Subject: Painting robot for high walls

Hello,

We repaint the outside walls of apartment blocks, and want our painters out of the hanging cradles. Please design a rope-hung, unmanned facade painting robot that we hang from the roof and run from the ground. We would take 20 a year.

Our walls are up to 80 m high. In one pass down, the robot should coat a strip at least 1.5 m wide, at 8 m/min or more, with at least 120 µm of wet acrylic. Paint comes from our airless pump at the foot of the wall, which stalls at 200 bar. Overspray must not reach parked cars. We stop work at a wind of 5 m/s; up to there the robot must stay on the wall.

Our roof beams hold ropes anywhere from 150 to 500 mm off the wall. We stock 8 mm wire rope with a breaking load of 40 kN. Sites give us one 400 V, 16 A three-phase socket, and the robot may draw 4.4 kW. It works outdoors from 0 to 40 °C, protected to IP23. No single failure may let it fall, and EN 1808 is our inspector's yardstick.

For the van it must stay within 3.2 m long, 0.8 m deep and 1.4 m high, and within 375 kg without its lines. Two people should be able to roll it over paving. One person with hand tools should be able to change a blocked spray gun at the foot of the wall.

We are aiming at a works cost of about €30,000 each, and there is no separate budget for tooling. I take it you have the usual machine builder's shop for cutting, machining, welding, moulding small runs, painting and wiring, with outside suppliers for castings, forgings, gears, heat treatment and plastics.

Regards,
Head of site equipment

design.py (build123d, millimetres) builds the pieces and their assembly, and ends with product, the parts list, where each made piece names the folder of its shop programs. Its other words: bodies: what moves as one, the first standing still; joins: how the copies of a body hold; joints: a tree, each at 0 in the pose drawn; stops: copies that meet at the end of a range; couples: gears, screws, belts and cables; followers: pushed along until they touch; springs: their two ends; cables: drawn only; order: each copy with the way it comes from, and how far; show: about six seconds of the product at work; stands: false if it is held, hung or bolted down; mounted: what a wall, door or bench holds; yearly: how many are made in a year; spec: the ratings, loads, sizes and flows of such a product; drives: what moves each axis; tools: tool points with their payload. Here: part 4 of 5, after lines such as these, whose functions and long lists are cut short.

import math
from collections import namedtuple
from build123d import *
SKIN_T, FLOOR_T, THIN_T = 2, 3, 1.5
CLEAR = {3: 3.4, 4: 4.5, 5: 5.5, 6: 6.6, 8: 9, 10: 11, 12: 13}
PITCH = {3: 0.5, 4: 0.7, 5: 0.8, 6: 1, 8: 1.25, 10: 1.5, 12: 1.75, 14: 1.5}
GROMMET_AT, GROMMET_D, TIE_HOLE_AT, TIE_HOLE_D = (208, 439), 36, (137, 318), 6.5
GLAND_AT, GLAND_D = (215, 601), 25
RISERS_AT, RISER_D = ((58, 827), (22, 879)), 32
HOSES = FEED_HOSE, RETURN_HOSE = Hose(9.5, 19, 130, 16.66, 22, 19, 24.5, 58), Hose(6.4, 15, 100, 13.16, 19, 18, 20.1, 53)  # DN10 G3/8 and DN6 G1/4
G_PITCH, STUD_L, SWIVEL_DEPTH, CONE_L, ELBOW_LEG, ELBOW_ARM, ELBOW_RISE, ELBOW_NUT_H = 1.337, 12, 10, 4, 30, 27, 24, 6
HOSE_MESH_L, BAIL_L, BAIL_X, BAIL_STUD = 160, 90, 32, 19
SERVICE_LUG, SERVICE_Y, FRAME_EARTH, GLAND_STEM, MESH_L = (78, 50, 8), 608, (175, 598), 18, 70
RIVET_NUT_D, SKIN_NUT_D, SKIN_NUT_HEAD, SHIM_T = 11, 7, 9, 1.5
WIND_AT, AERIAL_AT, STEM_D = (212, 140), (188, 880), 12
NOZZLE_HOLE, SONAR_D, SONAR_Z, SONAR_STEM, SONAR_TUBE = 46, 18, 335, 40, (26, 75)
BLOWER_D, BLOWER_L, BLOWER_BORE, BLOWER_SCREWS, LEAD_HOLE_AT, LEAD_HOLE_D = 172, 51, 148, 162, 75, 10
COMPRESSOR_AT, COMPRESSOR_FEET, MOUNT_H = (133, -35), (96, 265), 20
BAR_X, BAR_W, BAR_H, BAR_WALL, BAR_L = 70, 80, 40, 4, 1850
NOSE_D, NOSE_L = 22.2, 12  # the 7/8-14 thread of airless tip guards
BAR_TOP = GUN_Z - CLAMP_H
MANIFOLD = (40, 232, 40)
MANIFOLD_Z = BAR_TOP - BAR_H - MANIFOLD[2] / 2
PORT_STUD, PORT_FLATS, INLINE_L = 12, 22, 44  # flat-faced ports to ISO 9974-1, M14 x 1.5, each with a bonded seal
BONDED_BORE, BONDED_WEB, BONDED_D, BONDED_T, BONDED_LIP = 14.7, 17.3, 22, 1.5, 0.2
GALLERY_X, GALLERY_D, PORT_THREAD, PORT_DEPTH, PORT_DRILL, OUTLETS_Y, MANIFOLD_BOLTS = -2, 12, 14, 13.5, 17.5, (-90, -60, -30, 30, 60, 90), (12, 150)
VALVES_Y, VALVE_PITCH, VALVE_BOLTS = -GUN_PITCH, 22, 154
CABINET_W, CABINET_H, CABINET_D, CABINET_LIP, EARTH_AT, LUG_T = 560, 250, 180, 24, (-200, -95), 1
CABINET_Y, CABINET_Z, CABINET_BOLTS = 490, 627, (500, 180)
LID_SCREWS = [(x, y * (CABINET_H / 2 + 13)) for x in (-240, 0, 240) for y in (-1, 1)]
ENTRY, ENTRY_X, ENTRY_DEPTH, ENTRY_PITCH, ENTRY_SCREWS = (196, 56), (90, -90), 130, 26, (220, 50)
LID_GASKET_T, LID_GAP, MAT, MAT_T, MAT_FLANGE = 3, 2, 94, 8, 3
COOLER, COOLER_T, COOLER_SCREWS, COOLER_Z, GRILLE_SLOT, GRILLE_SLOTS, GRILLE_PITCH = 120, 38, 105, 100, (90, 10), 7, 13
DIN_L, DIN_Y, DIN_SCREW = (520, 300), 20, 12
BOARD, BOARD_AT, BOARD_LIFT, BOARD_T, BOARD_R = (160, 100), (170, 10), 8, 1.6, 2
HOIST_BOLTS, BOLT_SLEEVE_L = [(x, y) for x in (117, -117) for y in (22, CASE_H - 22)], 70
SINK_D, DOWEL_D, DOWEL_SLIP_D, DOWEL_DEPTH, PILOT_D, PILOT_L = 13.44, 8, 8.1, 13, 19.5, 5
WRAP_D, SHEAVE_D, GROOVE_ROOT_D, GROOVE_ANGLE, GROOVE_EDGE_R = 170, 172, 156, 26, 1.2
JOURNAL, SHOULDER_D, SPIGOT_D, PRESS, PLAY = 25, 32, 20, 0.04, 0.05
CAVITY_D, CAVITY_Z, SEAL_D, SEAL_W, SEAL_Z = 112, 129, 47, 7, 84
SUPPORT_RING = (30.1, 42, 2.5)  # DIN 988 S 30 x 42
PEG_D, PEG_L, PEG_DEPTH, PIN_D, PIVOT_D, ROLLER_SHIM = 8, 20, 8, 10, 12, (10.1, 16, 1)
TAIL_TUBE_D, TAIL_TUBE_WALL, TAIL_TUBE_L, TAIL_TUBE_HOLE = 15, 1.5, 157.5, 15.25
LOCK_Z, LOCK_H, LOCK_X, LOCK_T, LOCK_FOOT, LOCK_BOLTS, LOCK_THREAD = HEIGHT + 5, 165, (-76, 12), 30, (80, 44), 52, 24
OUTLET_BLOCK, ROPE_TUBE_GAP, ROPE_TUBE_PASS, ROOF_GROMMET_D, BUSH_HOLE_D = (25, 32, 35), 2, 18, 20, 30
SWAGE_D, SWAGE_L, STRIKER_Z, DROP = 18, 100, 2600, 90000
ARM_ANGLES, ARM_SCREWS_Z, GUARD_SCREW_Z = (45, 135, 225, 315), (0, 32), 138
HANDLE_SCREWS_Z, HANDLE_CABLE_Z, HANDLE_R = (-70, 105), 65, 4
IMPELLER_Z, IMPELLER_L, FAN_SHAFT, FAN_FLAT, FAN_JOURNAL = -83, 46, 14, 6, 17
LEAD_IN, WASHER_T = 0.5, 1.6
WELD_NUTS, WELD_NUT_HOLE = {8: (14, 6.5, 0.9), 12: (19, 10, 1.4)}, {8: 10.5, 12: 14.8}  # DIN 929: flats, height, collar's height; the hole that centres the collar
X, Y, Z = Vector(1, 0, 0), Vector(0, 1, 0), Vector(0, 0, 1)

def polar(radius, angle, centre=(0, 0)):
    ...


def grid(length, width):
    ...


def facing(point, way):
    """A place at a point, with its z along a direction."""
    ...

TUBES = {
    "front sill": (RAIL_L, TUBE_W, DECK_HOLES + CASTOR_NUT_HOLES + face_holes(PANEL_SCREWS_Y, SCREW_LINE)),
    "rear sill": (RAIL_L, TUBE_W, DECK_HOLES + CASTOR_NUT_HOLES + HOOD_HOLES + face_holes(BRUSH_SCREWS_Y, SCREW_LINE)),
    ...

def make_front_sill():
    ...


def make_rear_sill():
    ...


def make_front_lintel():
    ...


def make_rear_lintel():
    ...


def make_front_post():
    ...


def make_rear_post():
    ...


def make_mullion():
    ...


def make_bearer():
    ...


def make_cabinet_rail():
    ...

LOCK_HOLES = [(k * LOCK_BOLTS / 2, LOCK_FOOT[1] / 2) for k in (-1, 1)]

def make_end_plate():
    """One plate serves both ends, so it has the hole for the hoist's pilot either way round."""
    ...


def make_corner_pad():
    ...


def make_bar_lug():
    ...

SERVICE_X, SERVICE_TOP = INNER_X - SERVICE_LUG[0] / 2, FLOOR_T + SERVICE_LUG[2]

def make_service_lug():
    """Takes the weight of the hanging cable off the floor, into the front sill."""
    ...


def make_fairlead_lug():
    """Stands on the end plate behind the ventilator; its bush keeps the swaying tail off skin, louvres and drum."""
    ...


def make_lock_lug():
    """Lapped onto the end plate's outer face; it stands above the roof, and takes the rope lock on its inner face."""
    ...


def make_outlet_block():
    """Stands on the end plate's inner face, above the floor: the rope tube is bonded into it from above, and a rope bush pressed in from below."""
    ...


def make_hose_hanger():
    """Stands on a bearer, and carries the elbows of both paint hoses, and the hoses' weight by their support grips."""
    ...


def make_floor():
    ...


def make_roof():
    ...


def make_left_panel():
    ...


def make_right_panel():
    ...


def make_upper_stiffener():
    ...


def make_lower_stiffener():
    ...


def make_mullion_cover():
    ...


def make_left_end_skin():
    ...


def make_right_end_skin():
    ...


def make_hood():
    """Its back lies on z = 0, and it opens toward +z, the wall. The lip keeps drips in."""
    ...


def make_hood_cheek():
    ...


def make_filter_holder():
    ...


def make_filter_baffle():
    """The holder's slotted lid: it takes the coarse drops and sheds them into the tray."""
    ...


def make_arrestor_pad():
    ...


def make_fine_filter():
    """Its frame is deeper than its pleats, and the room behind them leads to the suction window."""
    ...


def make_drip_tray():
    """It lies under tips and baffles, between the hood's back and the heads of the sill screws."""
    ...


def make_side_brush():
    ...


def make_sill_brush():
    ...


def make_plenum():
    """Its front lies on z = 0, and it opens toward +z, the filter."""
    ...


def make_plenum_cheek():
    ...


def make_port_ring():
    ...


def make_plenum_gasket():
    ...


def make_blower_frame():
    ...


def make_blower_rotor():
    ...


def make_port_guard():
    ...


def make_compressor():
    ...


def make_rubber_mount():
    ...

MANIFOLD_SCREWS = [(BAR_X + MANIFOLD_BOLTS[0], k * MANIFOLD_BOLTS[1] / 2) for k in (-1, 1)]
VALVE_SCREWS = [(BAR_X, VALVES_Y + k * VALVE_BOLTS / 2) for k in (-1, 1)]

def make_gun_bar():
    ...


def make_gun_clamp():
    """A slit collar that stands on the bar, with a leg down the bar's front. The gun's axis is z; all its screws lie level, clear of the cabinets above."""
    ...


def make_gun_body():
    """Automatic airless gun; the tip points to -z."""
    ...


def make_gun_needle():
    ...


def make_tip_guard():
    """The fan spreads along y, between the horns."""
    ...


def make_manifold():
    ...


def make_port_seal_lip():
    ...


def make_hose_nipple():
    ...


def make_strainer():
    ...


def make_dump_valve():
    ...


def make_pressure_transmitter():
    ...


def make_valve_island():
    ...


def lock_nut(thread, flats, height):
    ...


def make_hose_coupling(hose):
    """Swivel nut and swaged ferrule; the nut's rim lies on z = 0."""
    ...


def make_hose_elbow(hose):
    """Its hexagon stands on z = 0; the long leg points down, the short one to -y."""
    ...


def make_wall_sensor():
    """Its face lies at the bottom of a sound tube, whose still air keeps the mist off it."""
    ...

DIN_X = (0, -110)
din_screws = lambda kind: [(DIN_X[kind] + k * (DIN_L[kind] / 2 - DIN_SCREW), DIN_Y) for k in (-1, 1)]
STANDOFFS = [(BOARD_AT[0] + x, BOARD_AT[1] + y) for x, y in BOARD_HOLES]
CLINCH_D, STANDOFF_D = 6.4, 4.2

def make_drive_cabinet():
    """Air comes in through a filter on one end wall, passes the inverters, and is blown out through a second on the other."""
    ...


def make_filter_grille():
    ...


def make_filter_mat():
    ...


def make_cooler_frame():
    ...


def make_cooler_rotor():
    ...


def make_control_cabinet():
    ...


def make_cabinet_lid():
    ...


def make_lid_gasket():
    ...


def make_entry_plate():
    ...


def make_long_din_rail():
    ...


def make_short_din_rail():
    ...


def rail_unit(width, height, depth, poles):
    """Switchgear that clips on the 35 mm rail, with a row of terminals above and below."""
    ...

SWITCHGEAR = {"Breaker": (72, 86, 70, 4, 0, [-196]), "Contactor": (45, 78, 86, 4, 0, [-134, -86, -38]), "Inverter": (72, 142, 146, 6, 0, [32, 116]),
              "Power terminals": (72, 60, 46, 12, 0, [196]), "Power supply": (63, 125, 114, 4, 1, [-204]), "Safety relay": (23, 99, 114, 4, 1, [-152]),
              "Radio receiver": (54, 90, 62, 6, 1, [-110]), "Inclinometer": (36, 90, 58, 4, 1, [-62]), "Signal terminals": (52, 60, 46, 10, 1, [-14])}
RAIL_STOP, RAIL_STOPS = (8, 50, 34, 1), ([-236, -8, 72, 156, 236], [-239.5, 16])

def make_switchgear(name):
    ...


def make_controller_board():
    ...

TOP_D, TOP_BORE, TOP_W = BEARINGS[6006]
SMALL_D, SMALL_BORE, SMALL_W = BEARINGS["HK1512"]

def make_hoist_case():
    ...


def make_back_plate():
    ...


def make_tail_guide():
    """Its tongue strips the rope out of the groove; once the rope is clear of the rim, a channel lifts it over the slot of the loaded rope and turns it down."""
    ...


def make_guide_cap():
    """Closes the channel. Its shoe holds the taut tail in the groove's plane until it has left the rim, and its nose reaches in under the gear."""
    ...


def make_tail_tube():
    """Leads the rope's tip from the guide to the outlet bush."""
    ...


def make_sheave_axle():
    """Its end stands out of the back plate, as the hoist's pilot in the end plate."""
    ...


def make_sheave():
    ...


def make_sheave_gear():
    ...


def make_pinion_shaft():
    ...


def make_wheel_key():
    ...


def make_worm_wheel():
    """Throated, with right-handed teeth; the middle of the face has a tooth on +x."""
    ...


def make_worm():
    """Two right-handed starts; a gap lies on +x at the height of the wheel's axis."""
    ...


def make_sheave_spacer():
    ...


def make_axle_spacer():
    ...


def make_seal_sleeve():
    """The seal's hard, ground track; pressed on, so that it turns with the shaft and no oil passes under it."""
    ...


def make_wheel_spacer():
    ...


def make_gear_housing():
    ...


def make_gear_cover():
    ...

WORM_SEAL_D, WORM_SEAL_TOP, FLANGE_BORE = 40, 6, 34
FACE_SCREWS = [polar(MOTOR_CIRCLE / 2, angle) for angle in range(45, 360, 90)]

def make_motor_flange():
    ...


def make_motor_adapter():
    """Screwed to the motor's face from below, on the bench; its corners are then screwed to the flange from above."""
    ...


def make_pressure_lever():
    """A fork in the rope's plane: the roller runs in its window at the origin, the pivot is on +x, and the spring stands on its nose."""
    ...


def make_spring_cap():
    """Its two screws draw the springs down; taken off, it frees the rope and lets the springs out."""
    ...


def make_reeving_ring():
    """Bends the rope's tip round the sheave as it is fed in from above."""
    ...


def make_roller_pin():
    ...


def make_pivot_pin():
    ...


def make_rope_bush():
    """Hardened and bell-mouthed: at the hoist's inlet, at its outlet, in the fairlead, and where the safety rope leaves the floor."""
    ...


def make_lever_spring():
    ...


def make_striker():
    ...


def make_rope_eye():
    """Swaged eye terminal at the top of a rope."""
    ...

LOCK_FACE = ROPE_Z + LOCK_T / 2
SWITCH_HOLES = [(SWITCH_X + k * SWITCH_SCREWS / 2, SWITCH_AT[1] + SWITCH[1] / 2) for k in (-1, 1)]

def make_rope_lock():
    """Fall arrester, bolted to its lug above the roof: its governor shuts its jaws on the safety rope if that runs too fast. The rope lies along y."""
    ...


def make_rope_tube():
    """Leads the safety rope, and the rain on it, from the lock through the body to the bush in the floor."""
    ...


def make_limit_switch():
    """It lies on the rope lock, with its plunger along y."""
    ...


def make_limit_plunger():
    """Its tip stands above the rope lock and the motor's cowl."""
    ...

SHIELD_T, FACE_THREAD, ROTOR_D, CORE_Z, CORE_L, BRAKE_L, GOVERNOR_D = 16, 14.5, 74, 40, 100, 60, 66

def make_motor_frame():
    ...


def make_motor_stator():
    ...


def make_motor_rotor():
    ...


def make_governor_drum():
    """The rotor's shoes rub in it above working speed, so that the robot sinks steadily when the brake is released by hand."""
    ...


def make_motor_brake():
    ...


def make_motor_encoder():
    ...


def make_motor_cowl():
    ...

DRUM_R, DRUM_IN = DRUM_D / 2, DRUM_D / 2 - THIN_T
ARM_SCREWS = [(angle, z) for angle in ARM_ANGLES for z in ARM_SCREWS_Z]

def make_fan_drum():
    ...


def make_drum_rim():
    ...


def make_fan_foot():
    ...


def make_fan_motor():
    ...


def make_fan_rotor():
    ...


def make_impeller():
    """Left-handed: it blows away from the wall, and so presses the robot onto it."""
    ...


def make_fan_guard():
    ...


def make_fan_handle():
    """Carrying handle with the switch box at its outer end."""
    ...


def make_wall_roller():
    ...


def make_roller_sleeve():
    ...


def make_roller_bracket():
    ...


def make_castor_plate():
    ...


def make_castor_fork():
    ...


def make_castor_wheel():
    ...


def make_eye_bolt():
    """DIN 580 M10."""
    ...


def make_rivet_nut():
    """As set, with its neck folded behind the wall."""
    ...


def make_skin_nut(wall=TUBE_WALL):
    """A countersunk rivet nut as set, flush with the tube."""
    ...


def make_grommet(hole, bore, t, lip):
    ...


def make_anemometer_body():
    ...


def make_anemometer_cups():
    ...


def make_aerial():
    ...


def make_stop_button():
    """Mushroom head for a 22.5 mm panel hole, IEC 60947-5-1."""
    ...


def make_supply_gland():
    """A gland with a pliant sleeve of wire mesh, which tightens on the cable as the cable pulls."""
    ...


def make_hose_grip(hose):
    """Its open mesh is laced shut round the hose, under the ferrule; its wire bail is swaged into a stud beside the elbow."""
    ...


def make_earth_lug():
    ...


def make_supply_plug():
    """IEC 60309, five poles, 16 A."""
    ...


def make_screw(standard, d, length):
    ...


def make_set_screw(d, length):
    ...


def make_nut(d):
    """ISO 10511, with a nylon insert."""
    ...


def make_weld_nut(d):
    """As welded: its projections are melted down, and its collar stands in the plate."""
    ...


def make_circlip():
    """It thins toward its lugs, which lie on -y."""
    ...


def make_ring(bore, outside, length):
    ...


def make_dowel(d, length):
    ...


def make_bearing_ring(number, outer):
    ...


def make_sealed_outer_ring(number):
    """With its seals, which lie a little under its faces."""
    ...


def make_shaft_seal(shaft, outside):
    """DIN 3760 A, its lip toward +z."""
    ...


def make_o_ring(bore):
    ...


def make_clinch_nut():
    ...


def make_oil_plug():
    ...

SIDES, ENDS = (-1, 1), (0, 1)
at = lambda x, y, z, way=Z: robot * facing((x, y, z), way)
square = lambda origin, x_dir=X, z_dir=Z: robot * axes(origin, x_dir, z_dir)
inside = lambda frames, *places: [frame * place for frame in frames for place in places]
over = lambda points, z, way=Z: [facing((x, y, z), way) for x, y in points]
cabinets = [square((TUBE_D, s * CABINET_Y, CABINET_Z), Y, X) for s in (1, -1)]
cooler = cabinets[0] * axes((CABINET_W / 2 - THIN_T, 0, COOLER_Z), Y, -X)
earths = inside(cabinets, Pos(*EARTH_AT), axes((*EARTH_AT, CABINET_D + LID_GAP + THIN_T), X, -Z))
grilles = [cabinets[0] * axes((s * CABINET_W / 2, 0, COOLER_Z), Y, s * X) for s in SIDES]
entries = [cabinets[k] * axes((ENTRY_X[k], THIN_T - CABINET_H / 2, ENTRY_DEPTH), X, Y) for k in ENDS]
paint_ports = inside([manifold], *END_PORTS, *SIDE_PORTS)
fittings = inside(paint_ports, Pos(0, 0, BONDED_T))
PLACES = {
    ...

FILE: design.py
    "Manifold screw": [at(x, y, MANIFOLD_Z - MANIFOLD[2] / 2, -Z) for x, y in MANIFOLD_SCREWS],
    "Port seal ring": paint_ports,
    "Port seal lip": paint_ports,
    "Dump valve": fittings[:1],
    "Strainer": fittings[1:2],
    "Hose nipple": fittings[2:-1],
    "Pressure transmitter": fittings[-1:],
    "Valve island": [square((BAR_X, VALVES_Y, BAR_TOP))],
    "Valve screw": [at(x, y, BAR_TOP + 16) for x, y in VALVE_SCREWS],
    "Bar nut": [at(x, y, BAR_TOP - BAR_WALL, -Z) for x, y in VALVE_SCREWS] + [at(x, y, BAR_TOP - BAR_H + BAR_WALL) for x, y in MANIFOLD_SCREWS],
    "Drive cabinet": cabinets[:1],
    "Control cabinet": cabinets[1:],
    "Cabinet screw with thread lock": inside(cabinets, *over(grid(*CABINET_BOLTS), THIN_T)),
    "Clinch nut": inside(cabinets, *over(LID_SCREWS, CABINET_D - THIN_T, -Z)),
    "Cabinet lid": inside(cabinets, Pos(0, 0, CABINET_D + LID_GAP)),
    "Lid gasket": inside(cabinets, Pos(0, 0, CABINET_D + LID_GAP - LID_GASKET_T)),
    "Lid screw": inside(cabinets, *over(LID_SCREWS, CABINET_D + LID_GAP + THIN_T)),
    "Earth stud": earths,
    "Earth lug": inside(earths, Pos(0, 0, THIN_T)) + [square((*FRAME_EARTH, SERVICE_TOP), -X)],
    "Earth nut": inside(earths, Pos(0, 0, THIN_T + LUG_T)),
    "Earth screw with thread lock": [at(*FRAME_EARTH, SERVICE_TOP + LUG_T)],
    "Entry plate": entries,
    "Entry screw": inside(entries, *over(grid(*ENTRY_SCREWS), -THIN_T, -Z)),
    "Cabinet fan frame": [cooler],
    "Cabinet fan rotor": [cooler],
    "Filter grille": grilles,
    "Filter mat": grilles,
    "Grille screw with thread lock": inside(grilles, *over(grid(COOLER_SCREWS, COOLER_SCREWS), MAT_FLANGE)),
    "Grille nut": inside(grilles[:1], *over(grid(COOLER_SCREWS, COOLER_SCREWS), -THIN_T, -Z)),
    "Long DIN rail": [cabinets[0] * Pos(DIN_X[0], DIN_Y, THIN_T)],
    "Short DIN rail": [cabinets[1] * Pos(DIN_X[1], DIN_Y, THIN_T)],
    "DIN rail screw": [cabinets[k] * place for k in ENDS for place in over(din_screws(k), THIN_T + 1)],
    "DIN rail nut": [cabinets[k] * place for k in ENDS for place in over(din_screws(k), 0, -Z)],
    **{name: [cabinets[unit[4]] * Pos(x, DIN_Y, THIN_T) for x in unit[5]] for name, unit in SWITCHGEAR.items()},
    "Rail stop": [cabinets[k] * Pos(x, DIN_Y, THIN_T) for k in ENDS for x in RAIL_STOPS[k]],
    "Controller board": [cabinets[1] * Pos(*BOARD_AT, BOARD_LIFT)],
    "Standoff": inside(cabinets[1:], *over(STANDOFFS, 0)),
    "Board screw": inside(cabinets[1:], *over(STANDOFFS, BOARD_LIFT + BOARD_T)),
}
NUT_SEATS = [(f"{tube.capitalize()}-{k + 1}", place * facing(mouth, -inward)) for tube, (_, _, holes) in TUBES.items()
             for k, place in enumerate(PLACES[tube.capitalize()]) for mouth, inward, d in holes if d == SKIN_NUT_D]
PLACES["Skin nut"] = [place for _, place in NUT_SEATS]


def copies(name, piece):
    return [place * piece for place in PLACES[name]]


if __name__ == "__main__":
    skin_screw, hex_m8, cap_m6 = make_screw("ISO7380", 5, 12), make_screw("ISO4017", 8, 16), make_screw("ISO4762", 6, 16)
    frame_screw, small_screw, nut_m6 = make_screw("ISO7380", 5, 16), make_screw("ISO7380", 4, 10), make_nut(6)
    assembly = Compound(children=[
        *copies("Rope eye", make_rope_eye()),  # Rope eye
        *copies("Striker", make_striker()),  # Striker
        *copies("Striker screw with thread lock", make_set_screw(6, 12)),  # Striker screw with thread lock
        *copies("Supply plug", make_supply_plug()),  # Supply plug
        *copies("Hose coupling", make_hose_coupling(FEED_HOSE)),  # Hose coupling
        *copies("Return coupling", make_hose_coupling(RETURN_HOSE)),  # Return coupling
        *copies("End plate", make_end_plate()),  # End plate
        *copies("Front sill", make_front_sill()),  # Front sill
        *copies("Rear sill", make_rear_sill()),  # Rear sill
        *copies("Front lintel", make_front_lintel()),  # Front lintel
        *copies("Rear lintel", make_rear_lintel()),  # Rear lintel
        *copies("Front post", make_front_post()),  # Front post
        *copies("Rear post", make_rear_post()),  # Rear post
        *copies("Mullion", make_mullion()),  # Mullion
        *copies("Bearer", make_bearer()),  # Bearer
        *copies("Cabinet rail", make_cabinet_rail()),  # Cabinet rail
        *copies("Corner pad", make_corner_pad()),  # Corner pad
        *copies("Bar lug", make_bar_lug()),  # Bar lug
        *copies("Service lug", make_service_lug()),  # Service lug
        *copies("Fairlead lug", make_fairlead_lug()),  # Fairlead lug
        *copies("Lock lug", make_lock_lug()),  # Lock lug
        *copies("Outlet block", make_outlet_block()),  # Outlet block
        *copies("Hose hanger", make_hose_hanger()),  # Hose hanger
        *copies("Rivet nut", make_rivet_nut()),  # Rivet nut
        *copies("Skin nut", make_skin_nut()),  # Skin nut
        *copies("Castor shim", make_ring(8.1, 14, SHIM_T)),  # Castor shim
        *copies("Floor", make_floor()),  # Floor
        *copies("Floor screw with thread lock", frame_screw),  # Floor screw with thread lock
        *copies("Roof", make_roof()),  # Roof
        *copies("Roof screw with thread lock", frame_screw),  # Roof screw with thread lock
        *copies("Eye bolt", make_eye_bolt()),  # Eye bolt
        *copies("Left panel", make_left_panel()),  # Left panel
        *copies("Right panel", make_right_panel()),  # Right panel
        *copies("Upper stiffener", make_upper_stiffener()),  # Upper stiffener
        *copies("Lower stiffener", make_lower_stiffener()),  # Lower stiffener
        *copies("Panel screw with thread lock", frame_screw),  # Panel screw with thread lock
        *copies("Mullion cover", make_mullion_cover()),  # Mullion cover
        *copies("Left end skin", make_left_end_skin()),  # Left end skin
        *copies("Right end skin", make_right_end_skin()),  # Right end skin
        *copies("End skin screw with thread lock", skin_screw),  # End skin screw with thread lock
        *copies("Band screw with thread lock", skin_screw),  # Band screw with thread lock
        *copies("Grommet", make_grommet(GROMMET_D, 28, SKIN_T, 4)),  # Grommet
        *copies("Stop button", make_stop_button()),  # Stop button
        *copies("Stop button nut", lock_nut(22, 30, 6)),  # Stop button nut
        *copies("Supply gland", make_supply_gland()),  # Supply gland
        *copies("Gland nut", lock_nut(GLAND_D, 30, 6)),  # Gland nut
        *copies("Hose elbow", make_hose_elbow(FEED_HOSE)),  # Hose elbow
        *copies("Return elbow", make_hose_elbow(RETURN_HOSE)),  # Return elbow
        *copies("Hose elbow nut", lock_nut(FEED_HOSE.thread, FEED_HOSE.flats, ELBOW_NUT_H)),  # Hose elbow nut
        *copies("Return elbow nut", lock_nut(RETURN_HOSE.thread, RETURN_HOSE.flats, ELBOW_NUT_H)),  # Return elbow nut
        *copies("Hose grip", make_hose_grip(FEED_HOSE)),  # Hose grip
        *copies("Return grip", make_hose_grip(RETURN_HOSE)),  # Return grip
        *copies("Grip nut", make_nut(8)),  # Grip nut
        *copies("Hose grommet", make_grommet(RISER_D, 22, FLOOR_T, 1.5)),  # Hose grommet
        *copies("Anemometer body", make_anemometer_body()),  # Anemometer body
        *copies("Anemometer cups", make_anemometer_cups()),  # Anemometer cups
        *copies("Aerial", make_aerial()),  # Aerial
        *copies("Stem nut", lock_nut(STEM_D, 18, 6)),  # Stem nut
        *copies("Castor plate", make_castor_plate()),  # Castor plate
        *copies("Castor fork", make_castor_fork()),  # Castor fork
        *copies("Castor wheel", make_castor_wheel()),  # Castor wheel
        *copies("Castor bolt with thread lock", make_screw("ISO4017", 8, 20)),  # Castor bolt with thread lock
        *copies("Roller bracket", make_roller_bracket()),  # Roller bracket
        *copies("Bracket bolt with thread lock", make_screw("ISO4017", 6, 16)),  # Bracket bolt with thread lock
        *copies("Roller sleeve", make_roller_sleeve()),  # Roller sleeve
        *copies("Wall roller", make_wall_roller()),  # Wall roller
        *copies("Roller washer", make_ring(10.5, 20, 2)),  # Roller washer
        *copies("Roller bolt with thread lock", make_screw("ISO4017", 10, 70)),  # Roller bolt with thread lock
        *copies("Hoist case", make_hoist_case()),  # Hoist case
        *copies("Back plate", make_back_plate()),  # Back plate
        *copies("Case screw with thread lock", make_screw("ISO4762", 6, 60)),  # Case screw with thread lock
        *copies("Case dowel", make_dowel(DOWEL_D, 20)),  # Case dowel
        *copies("Hoist bolt with thread lock", make_screw("ISO4762", 12, 90)),  # Hoist bolt with thread lock
        *copies("Bolt sleeve", make_ring(CLEAR[12], 18, BOLT_SLEEVE_L)),  # Bolt sleeve
        *copies("Long hoist bolt with thread lock", make_screw("ISO4762", 12, 160)),  # Long hoist bolt with thread lock
        *copies("Hoist nut", make_weld_nut(12)),  # Hoist nut
        *copies("Tail guide", make_tail_guide()),  # Tail guide
        *copies("Guide cap", make_guide_cap()),  # Guide cap
        *copies("Guide screw with thread lock", make_screw("ISO4762", 5, 45)),  # Guide screw with thread lock
        *copies("Tail tube", make_tail_tube()),  # Tail tube
        *copies("Sheave axle", make_sheave_axle()),  # Sheave axle
        *copies("Axle spacer", make_axle_spacer()),  # Axle spacer
        *copies("Sheave spacer", make_sheave_spacer()),  # Sheave spacer
        *copies("Sheave", make_sheave()),  # Sheave
        *copies("Sheave gear", make_sheave_gear()),  # Sheave gear
        *copies("Gear screw with thread lock", make_screw("ISO10642", 8, 35)),  # Gear screw with thread lock
        *copies("Bearing 6205 inner ring", make_bearing_ring(6205, False)),  # Bearing 6205 inner ring
        *copies("Bearing 6205 outer ring", make_bearing_ring(6205, True)),  # Bearing 6205 outer ring
        *copies("Bearing 6006 inner ring", make_bearing_ring(6006, False)),  # Bearing 6006 inner ring
        *copies("Bearing 6006 outer ring", make_sealed_outer_ring(6006)),  # Bearing 6006 outer ring
        *copies("Needle bearing", make_ring(SMALL_D + PLAY, SMALL_BORE, SMALL_W)),  # Needle bearing
        *copies("Pinion shaft", make_pinion_shaft()),  # Pinion shaft
        *copies("Seal sleeve", make_seal_sleeve()),  # Seal sleeve
        *copies("Wheel key", make_wheel_key()),  # Wheel key
        *copies("Worm wheel", make_worm_wheel()),  # Worm wheel
        *copies("Wheel spacer", make_wheel_spacer()),  # Wheel spacer
        *copies("Shaft seal", make_shaft_seal(SHOULDER_D, SEAL_D)),  # Shaft seal
        *copies("Worm", make_worm()),  # Worm
        *copies("Worm support ring", make_ring(*SUPPORT_RING)),  # Worm support ring
        *copies("Worm circlip", make_circlip()),  # Worm circlip
        *copies("Worm seal", make_shaft_seal(TOP_D, WORM_SEAL_D)),  # Worm seal
        *copies("Gear housing", make_gear_housing()),  # Gear housing
        *copies("Housing screw with thread lock", make_screw("ISO4762", 8, 25)),  # Housing screw with thread lock
        *copies("Gear cover", make_gear_cover()),  # Gear cover
        *copies("Cover O-ring", make_o_ring(CAVITY_D)),  # Cover O-ring
        *copies("Flange O-ring", make_o_ring(TOP_BORE)),  # Flange O-ring
        *copies("Cover screw with thread lock", cap_m6),  # Cover screw with thread lock
        *copies("Oil plug", make_oil_plug()),  # Oil plug
        *copies("Drain plug", make_oil_plug()),  # Drain plug
        *copies("Motor flange", make_motor_flange()),  # Motor flange
        *copies("Flange screw with thread lock", make_screw("ISO10642", 6, 20)),  # Flange screw with thread lock
        *copies("Hoist motor frame", make_motor_frame()),  # Hoist motor frame
        *copies("Hoist motor stator", make_motor_stator()),  # Hoist motor stator
        *copies("Hoist motor rotor", make_motor_rotor()),  # Hoist motor rotor
        *copies("Centrifugal brake drum", make_governor_drum()),  # Centrifugal brake drum
        *copies("Hoist brake", make_motor_brake()),  # Hoist brake
        *copies("Hoist encoder", make_motor_encoder()),  # Hoist encoder
        *copies("Hoist motor cowl", make_motor_cowl()),  # Hoist motor cowl
        *copies("Motor adapter", make_motor_adapter()),  # Motor adapter
        *copies("Adapter screw with thread lock", make_screw("ISO10642", 6, 25)),  # Adapter screw with thread lock
        *copies("Motor screw with thread lock", make_screw("ISO4762", 8, 20)),  # Motor screw with thread lock
        *copies("Pressure lever", make_pressure_lever()),  # Pressure lever
        *copies("Roller pin", make_roller_pin()),  # Roller pin
        *copies("Pivot pin", make_pivot_pin()),  # Pivot pin
        *copies("Pressure roller inner ring", make_bearing_ring(6200, False)),  # Pressure roller inner ring
        *copies("Pressure roller outer ring", make_bearing_ring(6200, True)),  # Pressure roller outer ring
        *copies("Roller shim", make_ring(*ROLLER_SHIM)),  # Roller shim
        *copies("Spring peg", make_dowel(PEG_D, PEG_L)),  # Spring peg
        *copies("Lever spring", make_lever_spring()),  # Lever spring
        *copies("Spring cap", make_spring_cap()),  # Spring cap
        *copies("Spring cap screw with thread lock", make_screw("ISO4762", 6, 20)),  # Spring cap screw with thread lock
        *copies("Reeving ring", make_reeving_ring()),  # Reeving ring
        *copies("Rope bush", make_rope_bush()),  # Rope bush
        *copies("Rope tube", make_rope_tube()),  # Rope tube
        *copies("Roof grommet", make_grommet(ROOF_GROMMET_D, TAIL_TUBE_D, SKIN_T, 2)),  # Roof grommet
        *copies("Rope lock", make_rope_lock()),  # Rope lock
        *copies("Rope lock bolt with thread lock", make_screw("ISO4762", 12, 30)),  # Rope lock bolt with thread lock
        *copies("Top limit switch", make_limit_switch()),  # Top limit switch
        *copies("Limit plunger", make_limit_plunger()),  # Limit plunger
        *copies("Switch screw with thread lock", skin_screw),  # Switch screw with thread lock
        *copies("Fan drum", make_fan_drum()),  # Fan drum
        *copies("Fan motor", make_fan_motor()),  # Fan motor
        *copies("Fan motor rotor", make_fan_rotor()),  # Fan motor rotor
        *copies("Impeller", make_impeller()),  # Impeller
        *copies("Impeller washer", make_ring(6.4, 18, WASHER_T)),  # Impeller washer
        *copies("Impeller screw with thread lock", cap_m6),  # Impeller screw with thread lock
        *copies("Fan handle", make_fan_handle()),  # Fan handle
        *copies("Drum rim", make_drum_rim()),  # Drum rim
        *copies("Drum grommet", make_grommet(LEAD_HOLE_D, 7, THIN_T, 1.5)),  # Drum grommet
        *copies("Fan foot", make_fan_foot()),  # Fan foot
        *copies("Fan guard", make_fan_guard()),  # Fan guard
        *copies("Drum screw with thread lock", skin_screw),  # Drum screw with thread lock
        *copies("Handle screw with thread lock", skin_screw),  # Handle screw with thread lock
        *copies("Foot bolt with thread lock", make_screw("ISO4017", 8, 20)),  # Foot bolt with thread lock
        *copies("Foot nut", make_weld_nut(8)),  # Foot nut
        *copies("Hood", make_hood()),  # Hood
        *copies("Hood cheek", make_hood_cheek()),  # Hood cheek
        *copies("Sill screw with thread lock", make_screw("ISO4762", 5, 16)),  # Sill screw with thread lock
        *copies("Hood screw with thread lock", frame_screw),  # Hood screw with thread lock
        *copies("Filter holder", make_filter_holder()),  # Filter holder
        *copies("Baffle nut", make_clinch_nut()),  # Baffle nut
        *copies("Fine filter", make_fine_filter()),  # Fine filter
        *copies("Arrestor pad", make_arrestor_pad()),  # Arrestor pad
        *copies("Filter baffle", make_filter_baffle()),  # Filter baffle
        *copies("Baffle screw", make_screw("ISO4017", 5, 10)),  # Baffle screw
        *copies("Drip tray", make_drip_tray()),  # Drip tray
        *copies("Side brush", make_side_brush()),  # Side brush
        *copies("Sill brush", make_sill_brush()),  # Sill brush
        *copies("Brush screw with thread lock", frame_screw),  # Brush screw with thread lock
        *copies("Wall sensor", make_wall_sensor()),  # Wall sensor
        *copies("Sensor nut", lock_nut(SONAR_D, 24, 4)),  # Sensor nut
        *copies("Plenum", make_plenum()),  # Plenum
        *copies("Plenum cheek", make_plenum_cheek()),  # Plenum cheek
        *copies("Plenum gasket", make_plenum_gasket()),  # Plenum gasket
        *copies("Plenum stud", make_ring(0, 6, 20)),  # Plenum stud
        *copies("Plenum grommet", make_grommet(LEAD_HOLE_D, 7, THIN_T, 1.5)),  # Plenum grommet
        *copies("Port ring", make_port_ring()),  # Port ring
        *copies("Port guard", make_port_guard()),  # Port guard
        *copies("Blower frame", make_blower_frame()),  # Blower frame
        *copies("Blower rotor", make_blower_rotor()),  # Blower rotor
        *copies("Blower screw with thread lock", make_screw("ISO7380", 4, 16)),  # Blower screw with thread lock
        *copies("Compressor", make_compressor()),  # Compressor
        *copies("Rubber mount", make_rubber_mount()),  # Rubber mount
        *copies("Floor nut", nut_m6),  # Floor nut
        *copies("Gun bar", make_gun_bar()),  # Gun bar
        *copies("Bar washer", make_ring(8.4, 16, WASHER_T)),  # Bar washer
        *copies("Bar bolt with thread lock", hex_m8),  # Bar bolt with thread lock
        *copies("Gun clamp", make_gun_clamp()),  # Gun clamp
        *copies("Pinch screw", make_screw("ISO4762", 6, 40)),  # Pinch screw
        *copies("Clamp screw", make_screw("ISO4762", 5, 20)),  # Clamp screw
        *copies("Clamp nut", make_skin_nut(BAR_WALL)),  # Clamp nut
        *copies("Gun body", make_gun_body()),  # Gun body
        *copies("Gun needle", make_gun_needle()),  # Gun needle
        *copies("Tip guard", make_tip_guard()),  # Tip guard
        *copies("Manifold", make_manifold()),  # Manifold
        *copies("Manifold screw", make_screw("ISO4762", 6, 55)),  # Manifold screw
        *copies("Port seal ring", make_ring(BONDED_WEB, BONDED_D, BONDED_T)),  # Port seal ring
        *copies("Port seal lip", make_port_seal_lip()),  # Port seal lip
        *copies("Hose nipple", make_hose_nipple()),  # Hose nipple
        *copies("Strainer", make_strainer()),  # Strainer
        *copies("Dump valve", make_dump_valve()),  # Dump valve
        *copies("Pressure transmitter", make_pressure_transmitter()),  # Pressure transmitter
        *copies("Valve island", make_valve_island()),  # Valve island
        *copies("Valve screw", make_screw("ISO4762", 6, 30)),  # Valve screw
        *copies("Bar nut", nut_m6),  # Bar nut
        *copies("Drive cabinet", make_drive_cabinet()),  # Drive cabinet
        *copies("Control cabinet", make_control_cabinet()),  # Control cabinet
        *copies("Cabinet screw with thread lock", frame_screw),  # Cabinet screw with thread lock
        *copies("Clinch nut", make_clinch_nut()),  # Clinch nut
        *copies("Earth stud", make_ring(0, 6, 20)),  # Earth stud
        *copies("Earth lug", make_earth_lug()),  # Earth lug
        *copies("Earth nut", nut_m6),  # Earth nut
        *copies("Earth screw with thread lock", make_screw("ISO7380", 6, 8)),  # Earth screw with thread lock
        *copies("Cabinet lid", make_cabinet_lid()),  # Cabinet lid
        *copies("Lid gasket", make_lid_gasket()),  # Lid gasket
        *copies("Lid screw", skin_screw),  # Lid screw
        *copies("Entry plate", make_entry_plate()),  # Entry plate
        *copies("Entry screw", skin_screw),  # Entry screw
        *copies("Cabinet fan frame", make_cooler_frame()),  # Cabinet fan frame
        *copies("Cabinet fan rotor", make_cooler_rotor()),  # Cabinet fan rotor
        *copies("Filter grille", make_filter_grille()),  # Filter grille
        *copies("Filter mat", make_filter_mat()),  # Filter mat
        *copies("Grille screw with thread lock", make_screw("ISO7380", 4, 12)),  # Grille screw with thread lock
        *copies("Grille nut", make_nut(4)),  # Grille nut
        *copies("Long DIN rail", make_long_din_rail()),  # Long DIN rail
        *copies("Short DIN rail", make_short_din_rail()),  # Short DIN rail
        *copies("DIN rail screw", small_screw),  # DIN rail screw
        *copies("DIN rail nut", make_nut(4)),  # DIN rail nut
        *copies("Breaker", make_switchgear("Breaker")),  # Breaker
        *copies("Contactor", make_switchgear("Contactor")),  # Contactor
        *copies("Inverter", make_switchgear("Inverter")),  # Inverter
        *copies("Power terminals", make_switchgear("Power terminals")),  # Power terminals
        *copies("Power supply", make_switchgear("Power supply")),  # Power supply
        *copies("Safety relay", make_switchgear("Safety relay")),  # Safety relay
        *copies("Radio receiver", make_switchgear("Radio receiver")),  # Radio receiver
        *copies("Inclinometer", make_switchgear("Inclinometer")),  # Inclinometer
        *copies("Signal terminals", make_switchgear("Signal terminals")),  # Signal terminals
        *copies("Rail stop", rail_unit(*RAIL_STOP)),  # Rail stop
        *copies("Controller board", make_controller_board()),  # Controller board
        *copies("Standoff", make_ring(3, STANDOFF_D, BOARD_LIFT)),  # Standoff
        *copies("Board screw", make_screw("ISO7045", 3, 6)),  # Board screw
    ])


# ---------------------------------------------------------------- the product

YELLOW, BLACK, ORANGE, GREY, ZINC = "#f0ad14 paint", "#1d1d22 paint", "#dc6a1a paint", "#8b9092 paint", "zinc steel"
S235, S355, DC01, SHEET_AL, BLOCK_AL, STAINLESS = "mild steel S235", "structural steel S355", "steel DC01", "aluminium 5052-H32", "aluminium 6061-T6", "stainless steel 304"
CASE_STEEL, ALLOY_STEEL, TURNING_STEEL = "case-hardening steel 16MnCr5", "alloy steel 42CrMo4", "free-cutting steel 11SMnPb30"
MADE = [
    (S235, BLACK, "Front sill, Rear sill, Front lintel, Rear lintel, Front post, Rear post, Mullion, Bearer, Cabinet rail, Corner pad, Bar lug, Service lug, "
                  "Fairlead lug, Outlet block, Hose hanger, Roller bracket"),
    (S355, BLACK, "End plate, Lock lug"),
    (SHEET_AL, YELLOW, "Floor, Left panel, Right panel, Mullion cover, Left end skin, Right end skin, Plenum, Plenum cheek, Port ring"),
    (SHEET_AL, BLACK, "Roof, Upper stiffener, Lower stiffener"),
    (SHEET_AL, "aluminium", "Hood, Hood cheek, Filter holder, Filter baffle, Drip tray"),
    (STAINLESS, "stainless steel", "Manifold, Roller sleeve, Tail tube"),
    (BLOCK_AL, GREY, "Hoist case, Gear housing, Gear cover"),
    (BLOCK_AL, "aluminium", "Motor flange, Motor adapter, Pressure lever, Gun bar, Gun clamp, Rope tube"),
    (S235, GREY, "Back plate, Reeving ring"),
    (S235, ZINC, "Spring cap"),
    (ALLOY_STEEL, "blackened steel", "Sheave, Sheave axle, Roller pin, Pivot pin, Rope bush, Tail guide, Guide cap"),
    (CASE_STEEL, "steel", "Sheave gear, Pinion shaft, Seal sleeve"),
    ("steel C45", "blackened steel", "Axle spacer, Sheave spacer, Wheel spacer"),
    (TURNING_STEEL, ZINC, "Striker"),
    ("spring steel", ZINC, "Lever spring"),
    (DC01, ORANGE, "Fan drum"),
    (S235, ORANGE, "Drum rim, Fan foot"),
    (DC01, "#c9ccc8 paint", "Drive cabinet, Control cabinet, Cabinet lid"),
    ("foam", "black foam", "Plenum gasket, Lid gasket"),
    ("acetal (POM)", "#2f6fb8 plastic", "Wall roller"),
    ("FR4", "green", "Controller board"),
]
STANDARD = {
    "ISO7380 M5x16": "Floor screw with thread lock, Roof screw with thread lock, Panel screw with thread lock, Hood screw with thread lock, Brush screw with thread lock, "
                     "Cabinet screw with thread lock",
    "ISO7380 M5x12": "End skin screw with thread lock, Band screw with thread lock, Switch screw with thread lock, Drum screw with thread lock, "
                     "Handle screw with thread lock, Lid screw, Entry screw",
    "ISO7380 M4x10": "DIN rail screw", "ISO7380 M4x12": "Grille screw with thread lock", "ISO7380 M4x16": "Blower screw with thread lock",
    "ISO7380 M6x8": "Earth screw with thread lock", "ISO7045 M3x6": "Board screw", "ISO4026 M6x12": "Striker screw with thread lock",
    "ISO4017 M5x10": "Baffle screw", "ISO4017 M6x16": "Bracket bolt with thread lock", "ISO4017 M10x70": "Roller bolt with thread lock",
    "ISO4017 M8x16": "Bar bolt with thread lock", "ISO4017 M8x20": "Castor bolt with thread lock, Foot bolt with thread lock",
    "ISO4762 M5x16": "Sill screw with thread lock", "ISO4762 M5x45": "Guide screw with thread lock", "ISO4762 M6x20": "Spring cap screw with thread lock",
    "ISO4762 M6x16": "Cover screw with thread lock, Impeller screw with thread lock", "ISO4762 M6x60": "Case screw with thread lock",
    "ISO4762 M6x30": "Valve screw", "ISO4762 M6x40": "Pinch screw", "ISO4762 M6x55": "Manifold screw", "ISO4762 M5x20": "Clamp screw",
    "ISO4762 M8x25": "Housing screw with thread lock", "ISO4762 M8x20": "Motor screw with thread lock", "ISO4762 M12x30": "Rope lock bolt with thread lock",
    "ISO4762 M12x90": "Hoist bolt with thread lock", "ISO4762 M12x160": "Long hoist bolt with thread lock",
    "ISO10642 M6x20": "Flange screw with thread lock", "ISO10642 M6x25": "Adapter screw with thread lock", "ISO10642 M8x35": "Gear screw with thread lock",
    "ISO7089 M8": "Bar washer", "ISO7089 M10": "Roller washer",
    "ISO10511 M4": "DIN rail nut, Grille nut", "ISO10511 M6": "Floor nut, Bar nut, Earth nut", "ISO10511 M8": "Grip nut",
    "ISO2338 8x20": "Case dowel, Spring peg", "CLINCH M5": "Clinch nut, Baffle nut", "STUD M6x20": "Plenum stud, Earth stud", "STANDOFF M3x8": "Standoff",
    # The bearings outside the worm gear's oil bath are of the sealed kind, 2RS, and the spur gears run in grease
    "BEARING 6205": "Bearing 6205 inner ring, Bearing 6205 outer ring",
    "BEARING 6200": "Pressure roller inner ring, Pressure roller outer ring", "ORING 112x2": "Cover O-ring", "ORING 55x2": "Flange O-ring",
}
STAINLESS_KINDS = ("ISO7380", "ISO4017", "ISO4762", "ISO10642", "ISO10511", "ISO7089", "ISO4026")  # A2-70, against the weather

def thread(male, d, start, end, pitch=None):
    return {"male": male, "d": d, "pitch": pitch or PITCH[d], "from": list(start), "to": list(end)}


def unit(name, material, finish, grams, *threads):
    return {"bought": name, "material": material, "finish": finish, "grams": grams, **({"threads": list(threads)} if threads else {})}


stem = lambda d, length, pitch: thread(True, d, (0, 0, 0), (0, 0, -length), pitch)
bore = lambda d, height, pitch: thread(False, d, (0, 0, 0), (0, 0, height), pitch)
hose_stud = lambda hose: thread(True, hose.thread, (0, 0, 8 + INLINE_L), (0, 0, 8 + INLINE_L + STUD_L), G_PITCH)
elbow_threads = lambda hose: (stem(hose.thread, ELBOW_LEG, G_PITCH), thread(True, hose.thread, (0, STUD_L - ELBOW_ARM, ELBOW_RISE), (0, -ELBOW_ARM, ELBOW_RISE), G_PITCH))
weld_thread = lambda d: thread(False, d, (0, 0, -WELD_NUTS[d][2]), (0, 0, WELD_NUTS[d][1]))
radial_thread = lambda angle, z, r0, r1: thread(False, 5, (*polar(r0, angle), z), (*polar(r1, angle), z))
HOIST_MOTOR = ("three-phase hoist brake motor with a finless 132 body, face FT100 (B14) and shaft 19 x 40, 1.1 kW, 1420 rpm, 400 V 2.6 A, IP55, "
               "with spring brake 8 N m, centrifugal brake and 1024-line encoder")
WORM_SET = "of a worm gear set, centres 63, 20 to 1, module 2.5"
TOP_BEARING = "ball bearing 6006 2RS, 30 x 55 x 13"
LIMIT_SWITCH = "limit switch 24 V with a sprung long-stroke plunger and two staggered positive-break NC contacts, IP66"
PORT_SEAL = "bonded seal M14, 14.7 x 22 x 1.5, stainless steel and FKM, 400 bar"
CABINET_FILTER = "dust filter for a 120 fan, grille with a G3 mat"
FAN_MOTOR = "fan motor 370 W, 2800 rpm, 230 V 2.3 A, on a four-arm mount"
BLOWER = "external-rotor fan motor with impeller and frame, 172 x 51, 230 V 35 W, 2800 rpm"
CABINET_FAN = "shaded-pole fan motor with impeller and tapped frame, 120 x 38, 230 V 20 W, 160 m3/h"
GUN = "automatic airless spray gun 250 bar, air cylinder 30 bore at 6 bar"
CASTOR = "swivel castor with side brake that locks wheel and swivel, 125 x 38 PU, plate 92 x 92, 150 kg"
ANEMOMETER = "cup anemometer 24 V, pulse output"
BOUGHT = {
    "Rope eye": unit("swaged eye terminal for 8 mm wire rope", "steel", ZINC, 300),
    "Supply plug": unit("CEE plug 400 V 16 A, five poles", "PA6", "red plastic", 190),
    "Hose coupling": unit("swaged swivel end G3/8 of a DN10 paint hose, 330 bar", STAINLESS, "stainless steel", 113, bore(FEED_HOSE.thread, SWIVEL_DEPTH, G_PITCH)),
    "Return coupling": unit("swaged swivel end G1/4 of a DN6 paint hose, 400 bar", STAINLESS, "stainless steel", 77, bore(RETURN_HOSE.thread, SWIVEL_DEPTH, G_PITCH)),
    "Hose elbow": unit("bulkhead elbow G3/8, 60 degree cones, 400 bar", STAINLESS, "stainless steel", 130, *elbow_threads(FEED_HOSE)),
    "Return elbow": unit("bulkhead elbow G1/4, 60 degree cones, 400 bar", STAINLESS, "stainless steel", 95, *elbow_threads(RETURN_HOSE)),
    "Hose elbow nut": unit("bulkhead lock nut G3/8", STAINLESS, "stainless steel", 10, bore(FEED_HOSE.thread, ELBOW_NUT_H, G_PITCH)),
    "Return elbow nut": unit("bulkhead lock nut G1/4", STAINLESS, "stainless steel", 8, bore(RETURN_HOSE.thread, ELBOW_NUT_H, G_PITCH)),
    "Rivet nut": {**unit("knurled blind rivet nut M8, flat head, sheet 0.5-3", "steel", ZINC, 7, thread(False, 8, (0, 0, -5), (0, 0, -13))), "set": True},
    **{name: {**unit("knurled blind rivet nut M5, countersunk, sheet 1.5-4", "steel", ZINC, 2, thread(False, 5, (0, 0, -5), (0, 0, -11))), "set": True}
       for name in ("Skin nut", "Clamp nut")},
    "Castor shim": unit("shim ring DIN 988 8 x 14 x 1.5", STAINLESS, "stainless steel", 1),
    "Eye bolt": unit("eye bolt DIN 580 M10, yellow zinc", "steel", "brass", 110, stem(10, 17, 1.5)),
    "Grommet": unit("rubber grommet for a 36 mm hole", "rubber EPDM", "grey rubber", 9),
    "Hose grommet": unit("slit lead-through grommet, hole 32, bore 22", "rubber EPDM", "black rubber", 7),
    **{name: unit("lead-through grommet, hole 10, bore 7", "rubber EPDM", "black rubber", 1) for name in ("Plenum grommet", "Drum grommet")},
    "Roof grommet": unit("lead-through grommet, hole 20, bore 15", "rubber EPDM", "black rubber", 2),
    "Stop button": unit("emergency stop button 22 mm, two NC contacts, IP65", "PA6", "red plastic", 60, stem(22, 42, 1)),
    "Stop button nut": unit("panel nut M22 x 1", "PA6", "black plastic", 3, bore(22, 6, 1)),
    "Supply gland": unit("cable gland M25 x 1.5 with a steel mesh support grip, 2 kN", STAINLESS, "stainless steel", 140, stem(GLAND_D, GLAND_STEM, 1.5)),
    "Gland nut": unit("gland lock nut M25 x 1.5", STAINLESS, "stainless steel", 14, bore(GLAND_D, 6, 1.5)),
    **{name: unit(f"lace-up wire-mesh support grip for {hose.d} mm hose, offset bail with an M8 stud, 2 kN", STAINLESS, "stainless steel", grams,
                  thread(True, 8, (BAIL_X, 0, 0), (BAIL_X, 0, BAIL_STUD))) for name, hose, grams in (("Hose grip", FEED_HOSE, 160), ("Return grip", RETURN_HOSE, 140))},
    "Hoist nut": unit("hexagon weld nut DIN 929 M12", S235, BLACK, 14, weld_thread(12)),
    "Foot nut": unit("hexagon weld nut DIN 929 M8", S235, ORANGE, 5, weld_thread(8)),
    "Anemometer body": unit(ANEMOMETER, "ASA", "black plastic", 110, stem(STEM_D, 14, 1)),
    "Anemometer cups": unit(ANEMOMETER, "ASA", "black plastic", 25),
    "Aerial": unit("whip aerial 447 MHz, M12 x 1 stud", STAINLESS, "#4a4a4e paint", 70, stem(STEM_D, 14, 1)),
    "Stem nut": unit("panel nut M12 x 1", STAINLESS, "stainless steel", 8, bore(STEM_D, 6, 1)),
    "Castor plate": unit(CASTOR, "steel", ZINC, 300),
    "Castor fork": unit(CASTOR, "steel", ZINC, 520),
    "Castor wheel": unit(CASTOR, "TPU", "#b8343c plastic", 340),
    "Bolt sleeve": unit("spacer sleeve 13 x 18 x 70, yellow zinc", "steel", "brass", 67),
    "Wheel key": unit("parallel key DIN 6885 A 8 x 7 x 28", "steel C45", "steel", 12),
    "Shaft seal": unit("shaft seal DIN 3760 A 32 x 47 x 7", "rubber NBR", "black rubber", 12),
    "Worm seal": unit("shaft seal DIN 3760 A 30 x 40 x 7", "rubber NBR", "black rubber", 8),
    "Worm": unit(f"hardened and ground two-start worm with IEC 80 hollow input and circlip groove, {WORM_SET}", CASE_STEEL, "steel", 420),
    "Worm support ring": unit("support ring DIN 988 S 30 x 42 x 2.5", "spring steel", "steel", 13),
    "Worm circlip": unit("shaft circlip DIN 471 30 x 1.5, groove 28.6 x 1.6", "spring steel", "blackened spring steel", 3.2),
    "Worm wheel": unit(f"throated CuSn12 wheel with 40 teeth, bore 25 with keyway, {WORM_SET}", "phosphor bronze", "bronze", 1700),
    "Bearing 6006 inner ring": unit(TOP_BEARING, "bearing steel 100Cr6", "steel", 40),
    "Bearing 6006 outer ring": unit(TOP_BEARING, "bearing steel 100Cr6", "steel", 80),
    "Needle bearing": unit("drawn cup needle bearing HK1512, 15 x 21 x 12", "bearing steel 100Cr6", "steel", 11),
    "Roller shim": unit("shim ring 10 x 16 x 1, steel, DIN 988", "steel", "steel", 1),
    "Drain plug": unit("oil plug M10 x 1 with sealing ring", "steel", ZINC, 14, stem(10, 8, 1)),
    "Oil plug": unit("vented oil plug M10 x 1 with sealing ring", "steel", ZINC, 15, stem(10, 8, 1)),
    "Hoist motor frame": unit(HOIST_MOTOR, "aluminium", "#c4c8cc paint", 3000, *[thread(False, 6, (x, y, 0), (x, y, FACE_THREAD)) for x, y in FACE_SCREWS]),
    "Hoist motor stator": unit(HOIST_MOTOR, "steel", "copper", 5200),
    "Hoist motor rotor": unit(HOIST_MOTOR, "steel", "steel", 3600),
    "Centrifugal brake drum": unit(HOIST_MOTOR, "steel", "steel", 200),
    "Hoist brake": unit(HOIST_MOTOR, "steel", "blackened steel", 1500),
    "Hoist encoder": unit(HOIST_MOTOR, "aluminium", "aluminium", 250),
    "Hoist motor cowl": unit(HOIST_MOTOR, "steel", "#22252e paint", 600),
    "Rope lock": unit("overspeed fall arrester for 8 mm wire rope, 500 kg, trips at 22 m/min, EN 1808, with a positive-break NC trip contact 24 V, IP66", "steel", GREY, 3500,
                      *[thread(False, 12, (x, y, 0), (x, y, LOCK_THREAD)) for x, y in LOCK_HOLES],
                      *[thread(False, 5, (x, y, LOCK_FACE), (x, y, LOCK_FACE - 10)) for x, y in SWITCH_HOLES]),
    "Top limit switch": unit(LIMIT_SWITCH, "PA6-GF30", "dark grey plastic", 120),
    "Limit plunger": unit(LIMIT_SWITCH, STAINLESS, "stainless steel", 45),
    "Fan motor": unit(FAN_MOTOR, "aluminium", "black paint", 3600, *[radial_thread(angle, z, DRUM_IN, DRUM_IN - 12) for angle, z in ARM_SCREWS]),
    "Fan motor rotor": unit(FAN_MOTOR, "steel", "steel", 1100, thread(False, 6, (0, 0, IMPELLER_Z + 0.5), (0, 0, IMPELLER_Z + 18.5))),
    "Impeller": unit("axial impeller 300, five blades, bore 14 with a flat", "PA6-GF30", "#3a2a22 plastic", 420),
    "Impeller washer": unit("large washer ISO 7093 M6", STAINLESS, "stainless steel", 3),
    "Fan guard": unit("wire fan guard for a 311 duct", "steel", "#3a2c26 paint", 300, *[radial_thread(angle, GUARD_SCREW_Z, DRUM_IN, DRUM_IN - 7) for angle in ARM_ANGLES]),
    "Fan handle": unit("ventilator handle with switch 230 V 6 A and run capacitor", "PA6", "black plastic", 240,
                       *[radial_thread(0, z, DRUM_R, DRUM_R + 13) for z in HANDLE_SCREWS_Z]),
    "Fine filter": unit("pleated filter cassette F7, 820 x 200 x 48", "felt", "white felt", 600),
    "Arrestor pad": unit("layered paint arrestor pad 820 x 200 x 25, holds 13 kg/m2", "felt", "green felt", 90),
    "Side brush": unit("nylon strip brush in an aluminium holder, 715 long", "aluminium", "black plastic", 200),
    "Sill brush": unit("nylon strip brush in an aluminium holder, 1860 long", "aluminium", "black plastic", 520),
    "Wall sensor": unit("ultrasonic distance sensor M18 x 1 with sound tube, 24 V, RS-485", "PBT-GF30", "blue plastic", 60, stem(SONAR_D, SONAR_STEM, 1)),
    "Sensor nut": unit("panel nut M18 x 1", "PA6", "black plastic", 2, bore(SONAR_D, 4, 1)),
    "Port guard": unit("wire finger guard for a 172 fan", "steel", "chrome", 80),
    "Blower frame": unit(BLOWER, "aluminium", "black paint", 620, *[thread(False, 4, (s * BLOWER_SCREWS / 2, 0, 0), (s * BLOWER_SCREWS / 2, 0, 14)) for s in SIDES]),
    "Blower rotor": unit(BLOWER, "PBT-GF30", "dark grey plastic", 280),
    "Compressor": unit("oil-free compressor 230 V 250 W, 6 bar, with receiver, pressure switch and thermal cut-out", "aluminium", "aluminium", 6500,
                       *[thread(False, 6, (x, y, 0), (x, y, 12)) for x, y in grid(*COMPRESSOR_FEET)]),
    "Rubber mount": unit("rubber buffer 20 x 20 with two M6 studs", "rubber NR", "black rubber", 22, stem(6, 14, 1), thread(True, 6, (0, 0, MOUNT_H), (0, 0, MOUNT_H + 10))),
    "Gun body": unit(GUN, STAINLESS, "stainless steel", 620, stem(NOSE_D, NOSE_L, 1.814)),
    "Gun needle": unit(GUN, STAINLESS, "steel", 60),
    "Tip guard": unit("airless tip guard 7/8-14 with tip 811, 0.28 mm, 430 wide at 305", "acetal (POM)", "orange plastic", 50, thread(False, NOSE_D, (0, 0, -2), (0, 0, -NOSE_L), 1.814)),
    "Port seal ring": unit(PORT_SEAL, STAINLESS, "stainless steel", 2),
    "Port seal lip": unit(PORT_SEAL, "rubber FKM", "black rubber", 0.2),
    "Hose nipple": unit("hose nipple M14 x 1.5 to 1/4 inch, 250 bar", STAINLESS, "stainless steel", 35, stem(PORT_THREAD, PORT_STUD, 1.5)),
    "Strainer": unit("in-line paint strainer 100 mesh, G3/8 to M14 x 1.5, 250 bar", STAINLESS, "stainless steel", 240, stem(PORT_THREAD, PORT_STUD, 1.5), hose_stud(FEED_HOSE)),
    "Dump valve": unit("solenoid dump valve 24 V 10 W, normally shut, M14 x 1.5 to G1/4, 250 bar", STAINLESS, "black paint", 330,
                       stem(PORT_THREAD, PORT_STUD, 1.5), hose_stud(RETURN_HOSE)),
    "Pressure transmitter": unit("pressure transmitter 0 to 400 bar, 4 to 20 mA, M14 x 1.5", STAINLESS, "stainless steel", 90, stem(PORT_THREAD, PORT_STUD, 1.5)),
    "Valve island": unit("valve island with six 3/2 solenoid air valves 24 V 2 W", "aluminium", "aluminium", 740),
    "Entry plate": unit("cable entry plate with 14 membrane grommets, IP65", "PA6", "grey plastic", 110, *[thread(False, 5, (x, y, 0), (x, y, 10)) for x, y in grid(*ENTRY_SCREWS)]),
    "Cabinet fan frame": unit(CABINET_FAN, "aluminium", "black paint", 340, *[thread(False, 4, (x, y, 0), (x, y, 5)) for x, y in grid(COOLER_SCREWS, COOLER_SCREWS)]),
    "Cabinet fan rotor": unit(CABINET_FAN, "PA6", "dark grey plastic", 210),
    "Filter grille": unit(CABINET_FILTER, "PA6 V0", "grey plastic", 40),
    "Filter mat": unit(CABINET_FILTER, "felt", "white felt", 3),
    "Earth lug": unit("crimped ring lug M6 for a 4 mm2 earth wire", "copper", "tin", 2),
    "Long DIN rail": unit("top-hat rail 35 x 7.5, 520 long", "steel", ZINC, 170),
    "Short DIN rail": unit("top-hat rail 35 x 7.5, 300 long", "steel", ZINC, 100),
    "Breaker": unit("four-pole earth-leakage circuit breaker 400 V 16 A, with rail clip", "PA6 V0", "white plastic", 450),
    "Contactor": unit("contactor 400 V 12 A, coil 24 V, with rail clip", "PA6 V0", "dark grey plastic", 360),
    "Inverter": unit("frequency inverter 400 V 1.5 kW 4.1 A with brake output, braking resistor, encoder input, load monitor and safe torque off, with rail clip",
                     "PC-ABS V0", "dark grey plastic", 1400),
    "Power terminals": unit("terminal blocks 12 x 4 mm2 with earth blocks and fuses, with rail clip", "PA6 V0", "grey plastic", 160),
    "Power supply": unit("power supply 230 V to 24 V 120 W, with rail clip", "aluminium", "aluminium", 700),
    "Safety relay": unit("two-channel safety relay 24 V, with rail clip", "PA6 V0", "yellow plastic", 200),
    "Radio receiver": unit("remote control receiver 447 MHz 24 V with stop output, with rail clip", "PA6 V0", "grey plastic", 220),
    "Inclinometer": unit("two-axis inclinometer 24 V, RS-485, with rail clip", "PA6 V0", "black plastic", 120),
    "Signal terminals": unit("two-tier terminal blocks 10 x 2.5 mm2, with rail clip", "PA6 V0", "grey plastic", 140),
    "Rail stop": unit("screw-on end stop for a 35 mm rail, with rail clip", "PA6 V0", "grey plastic", 12),
}


def every(name, part=0, parts=1):
    """The copies of a piece, or one equal share of them."""
    share = len(PLACES[name]) // parts
    return [f"{name}-{part * share + k + 1}" for k in range(share)]


one = lambda name, k=0: f"{name}-{k + 1}"
point = lambda place, x=0, y=0, z=0: [round(v, 3) for v in (place * Pos(x, y, z)).position]
way = lambda place, direction=Z: [round(v, 6) for v in (place * Pos(direction)).position - place.position]
joined = lambda how, firsts, seconds: [[a, seconds[k * len(seconds) // len(firsts)], how] for k, a in enumerate(firsts)]
rings = lambda name, k: [one(f"{name} inner ring", k), one(f"{name} outer ring", k)]


def put(names, direction=None, travel=100, **more):
    return {"put": [names] if isinstance(names, str) else names, **({"from": list(direction), "travel": travel} if direction else {}), **more}


def driven_in(name, part=0, parts=1, travel=30):
    """Steps for screws, nuts and plugs, which come in along their own axes."""
    steps = {}
    for copy in every(name, part, parts):
        steps.setdefault(tuple(way(PLACES[name][int(copy.rpartition("-")[2]) - 1])), []).append(copy)
    return [put(names, direction, travel) for direction, names in steps.items()]


def led_in(names, *moves):
    """A step for what is led in round a corner; the moves are given from its place outward."""
    return put(names, path=[list(move) for move in moves])


def group(name, steps, direction=None, travel=100, **more):
    return [{"group": name, "steps": steps}, put("@" + name, direction, travel, **more)]


moving, joints, couples, followers, drives, springs, stops = {}, [], [], [], [], [], []


def joint(name, members, place, on="robot", kind="hinge", axis=Z, **more):
    moving[name] = members
    joints.append({"name": name, "type": kind, "on": on, "moves": name, "at": point(place), "axis": way(place, axis), **more})


CLIMB = STRIKER_Z - LOCK_Z - LOCK_H
joints.append({"name": "descent", "type": "cord", "on": "building", "moves": "robot", "at": point(PLACES["Rope eye"][0]), "axis": [0, 0, -1], "range": [-CLIMB, DROP - CLIMB]})
couples.append({"follows": "descent", "drive": "left sheave", "ratio": math.pi * WRAP_D / 360, "drum": "Sheave-1"})
stops.append({"joint": "descent", "at": -CLIMB, "between": ["Rope lock-1", "Striker-1"]})
joins, hoist_steps, lock_steps, motor_steps, fan_steps, filter_steps, plenum_steps = [], [], [], [], [], [], []
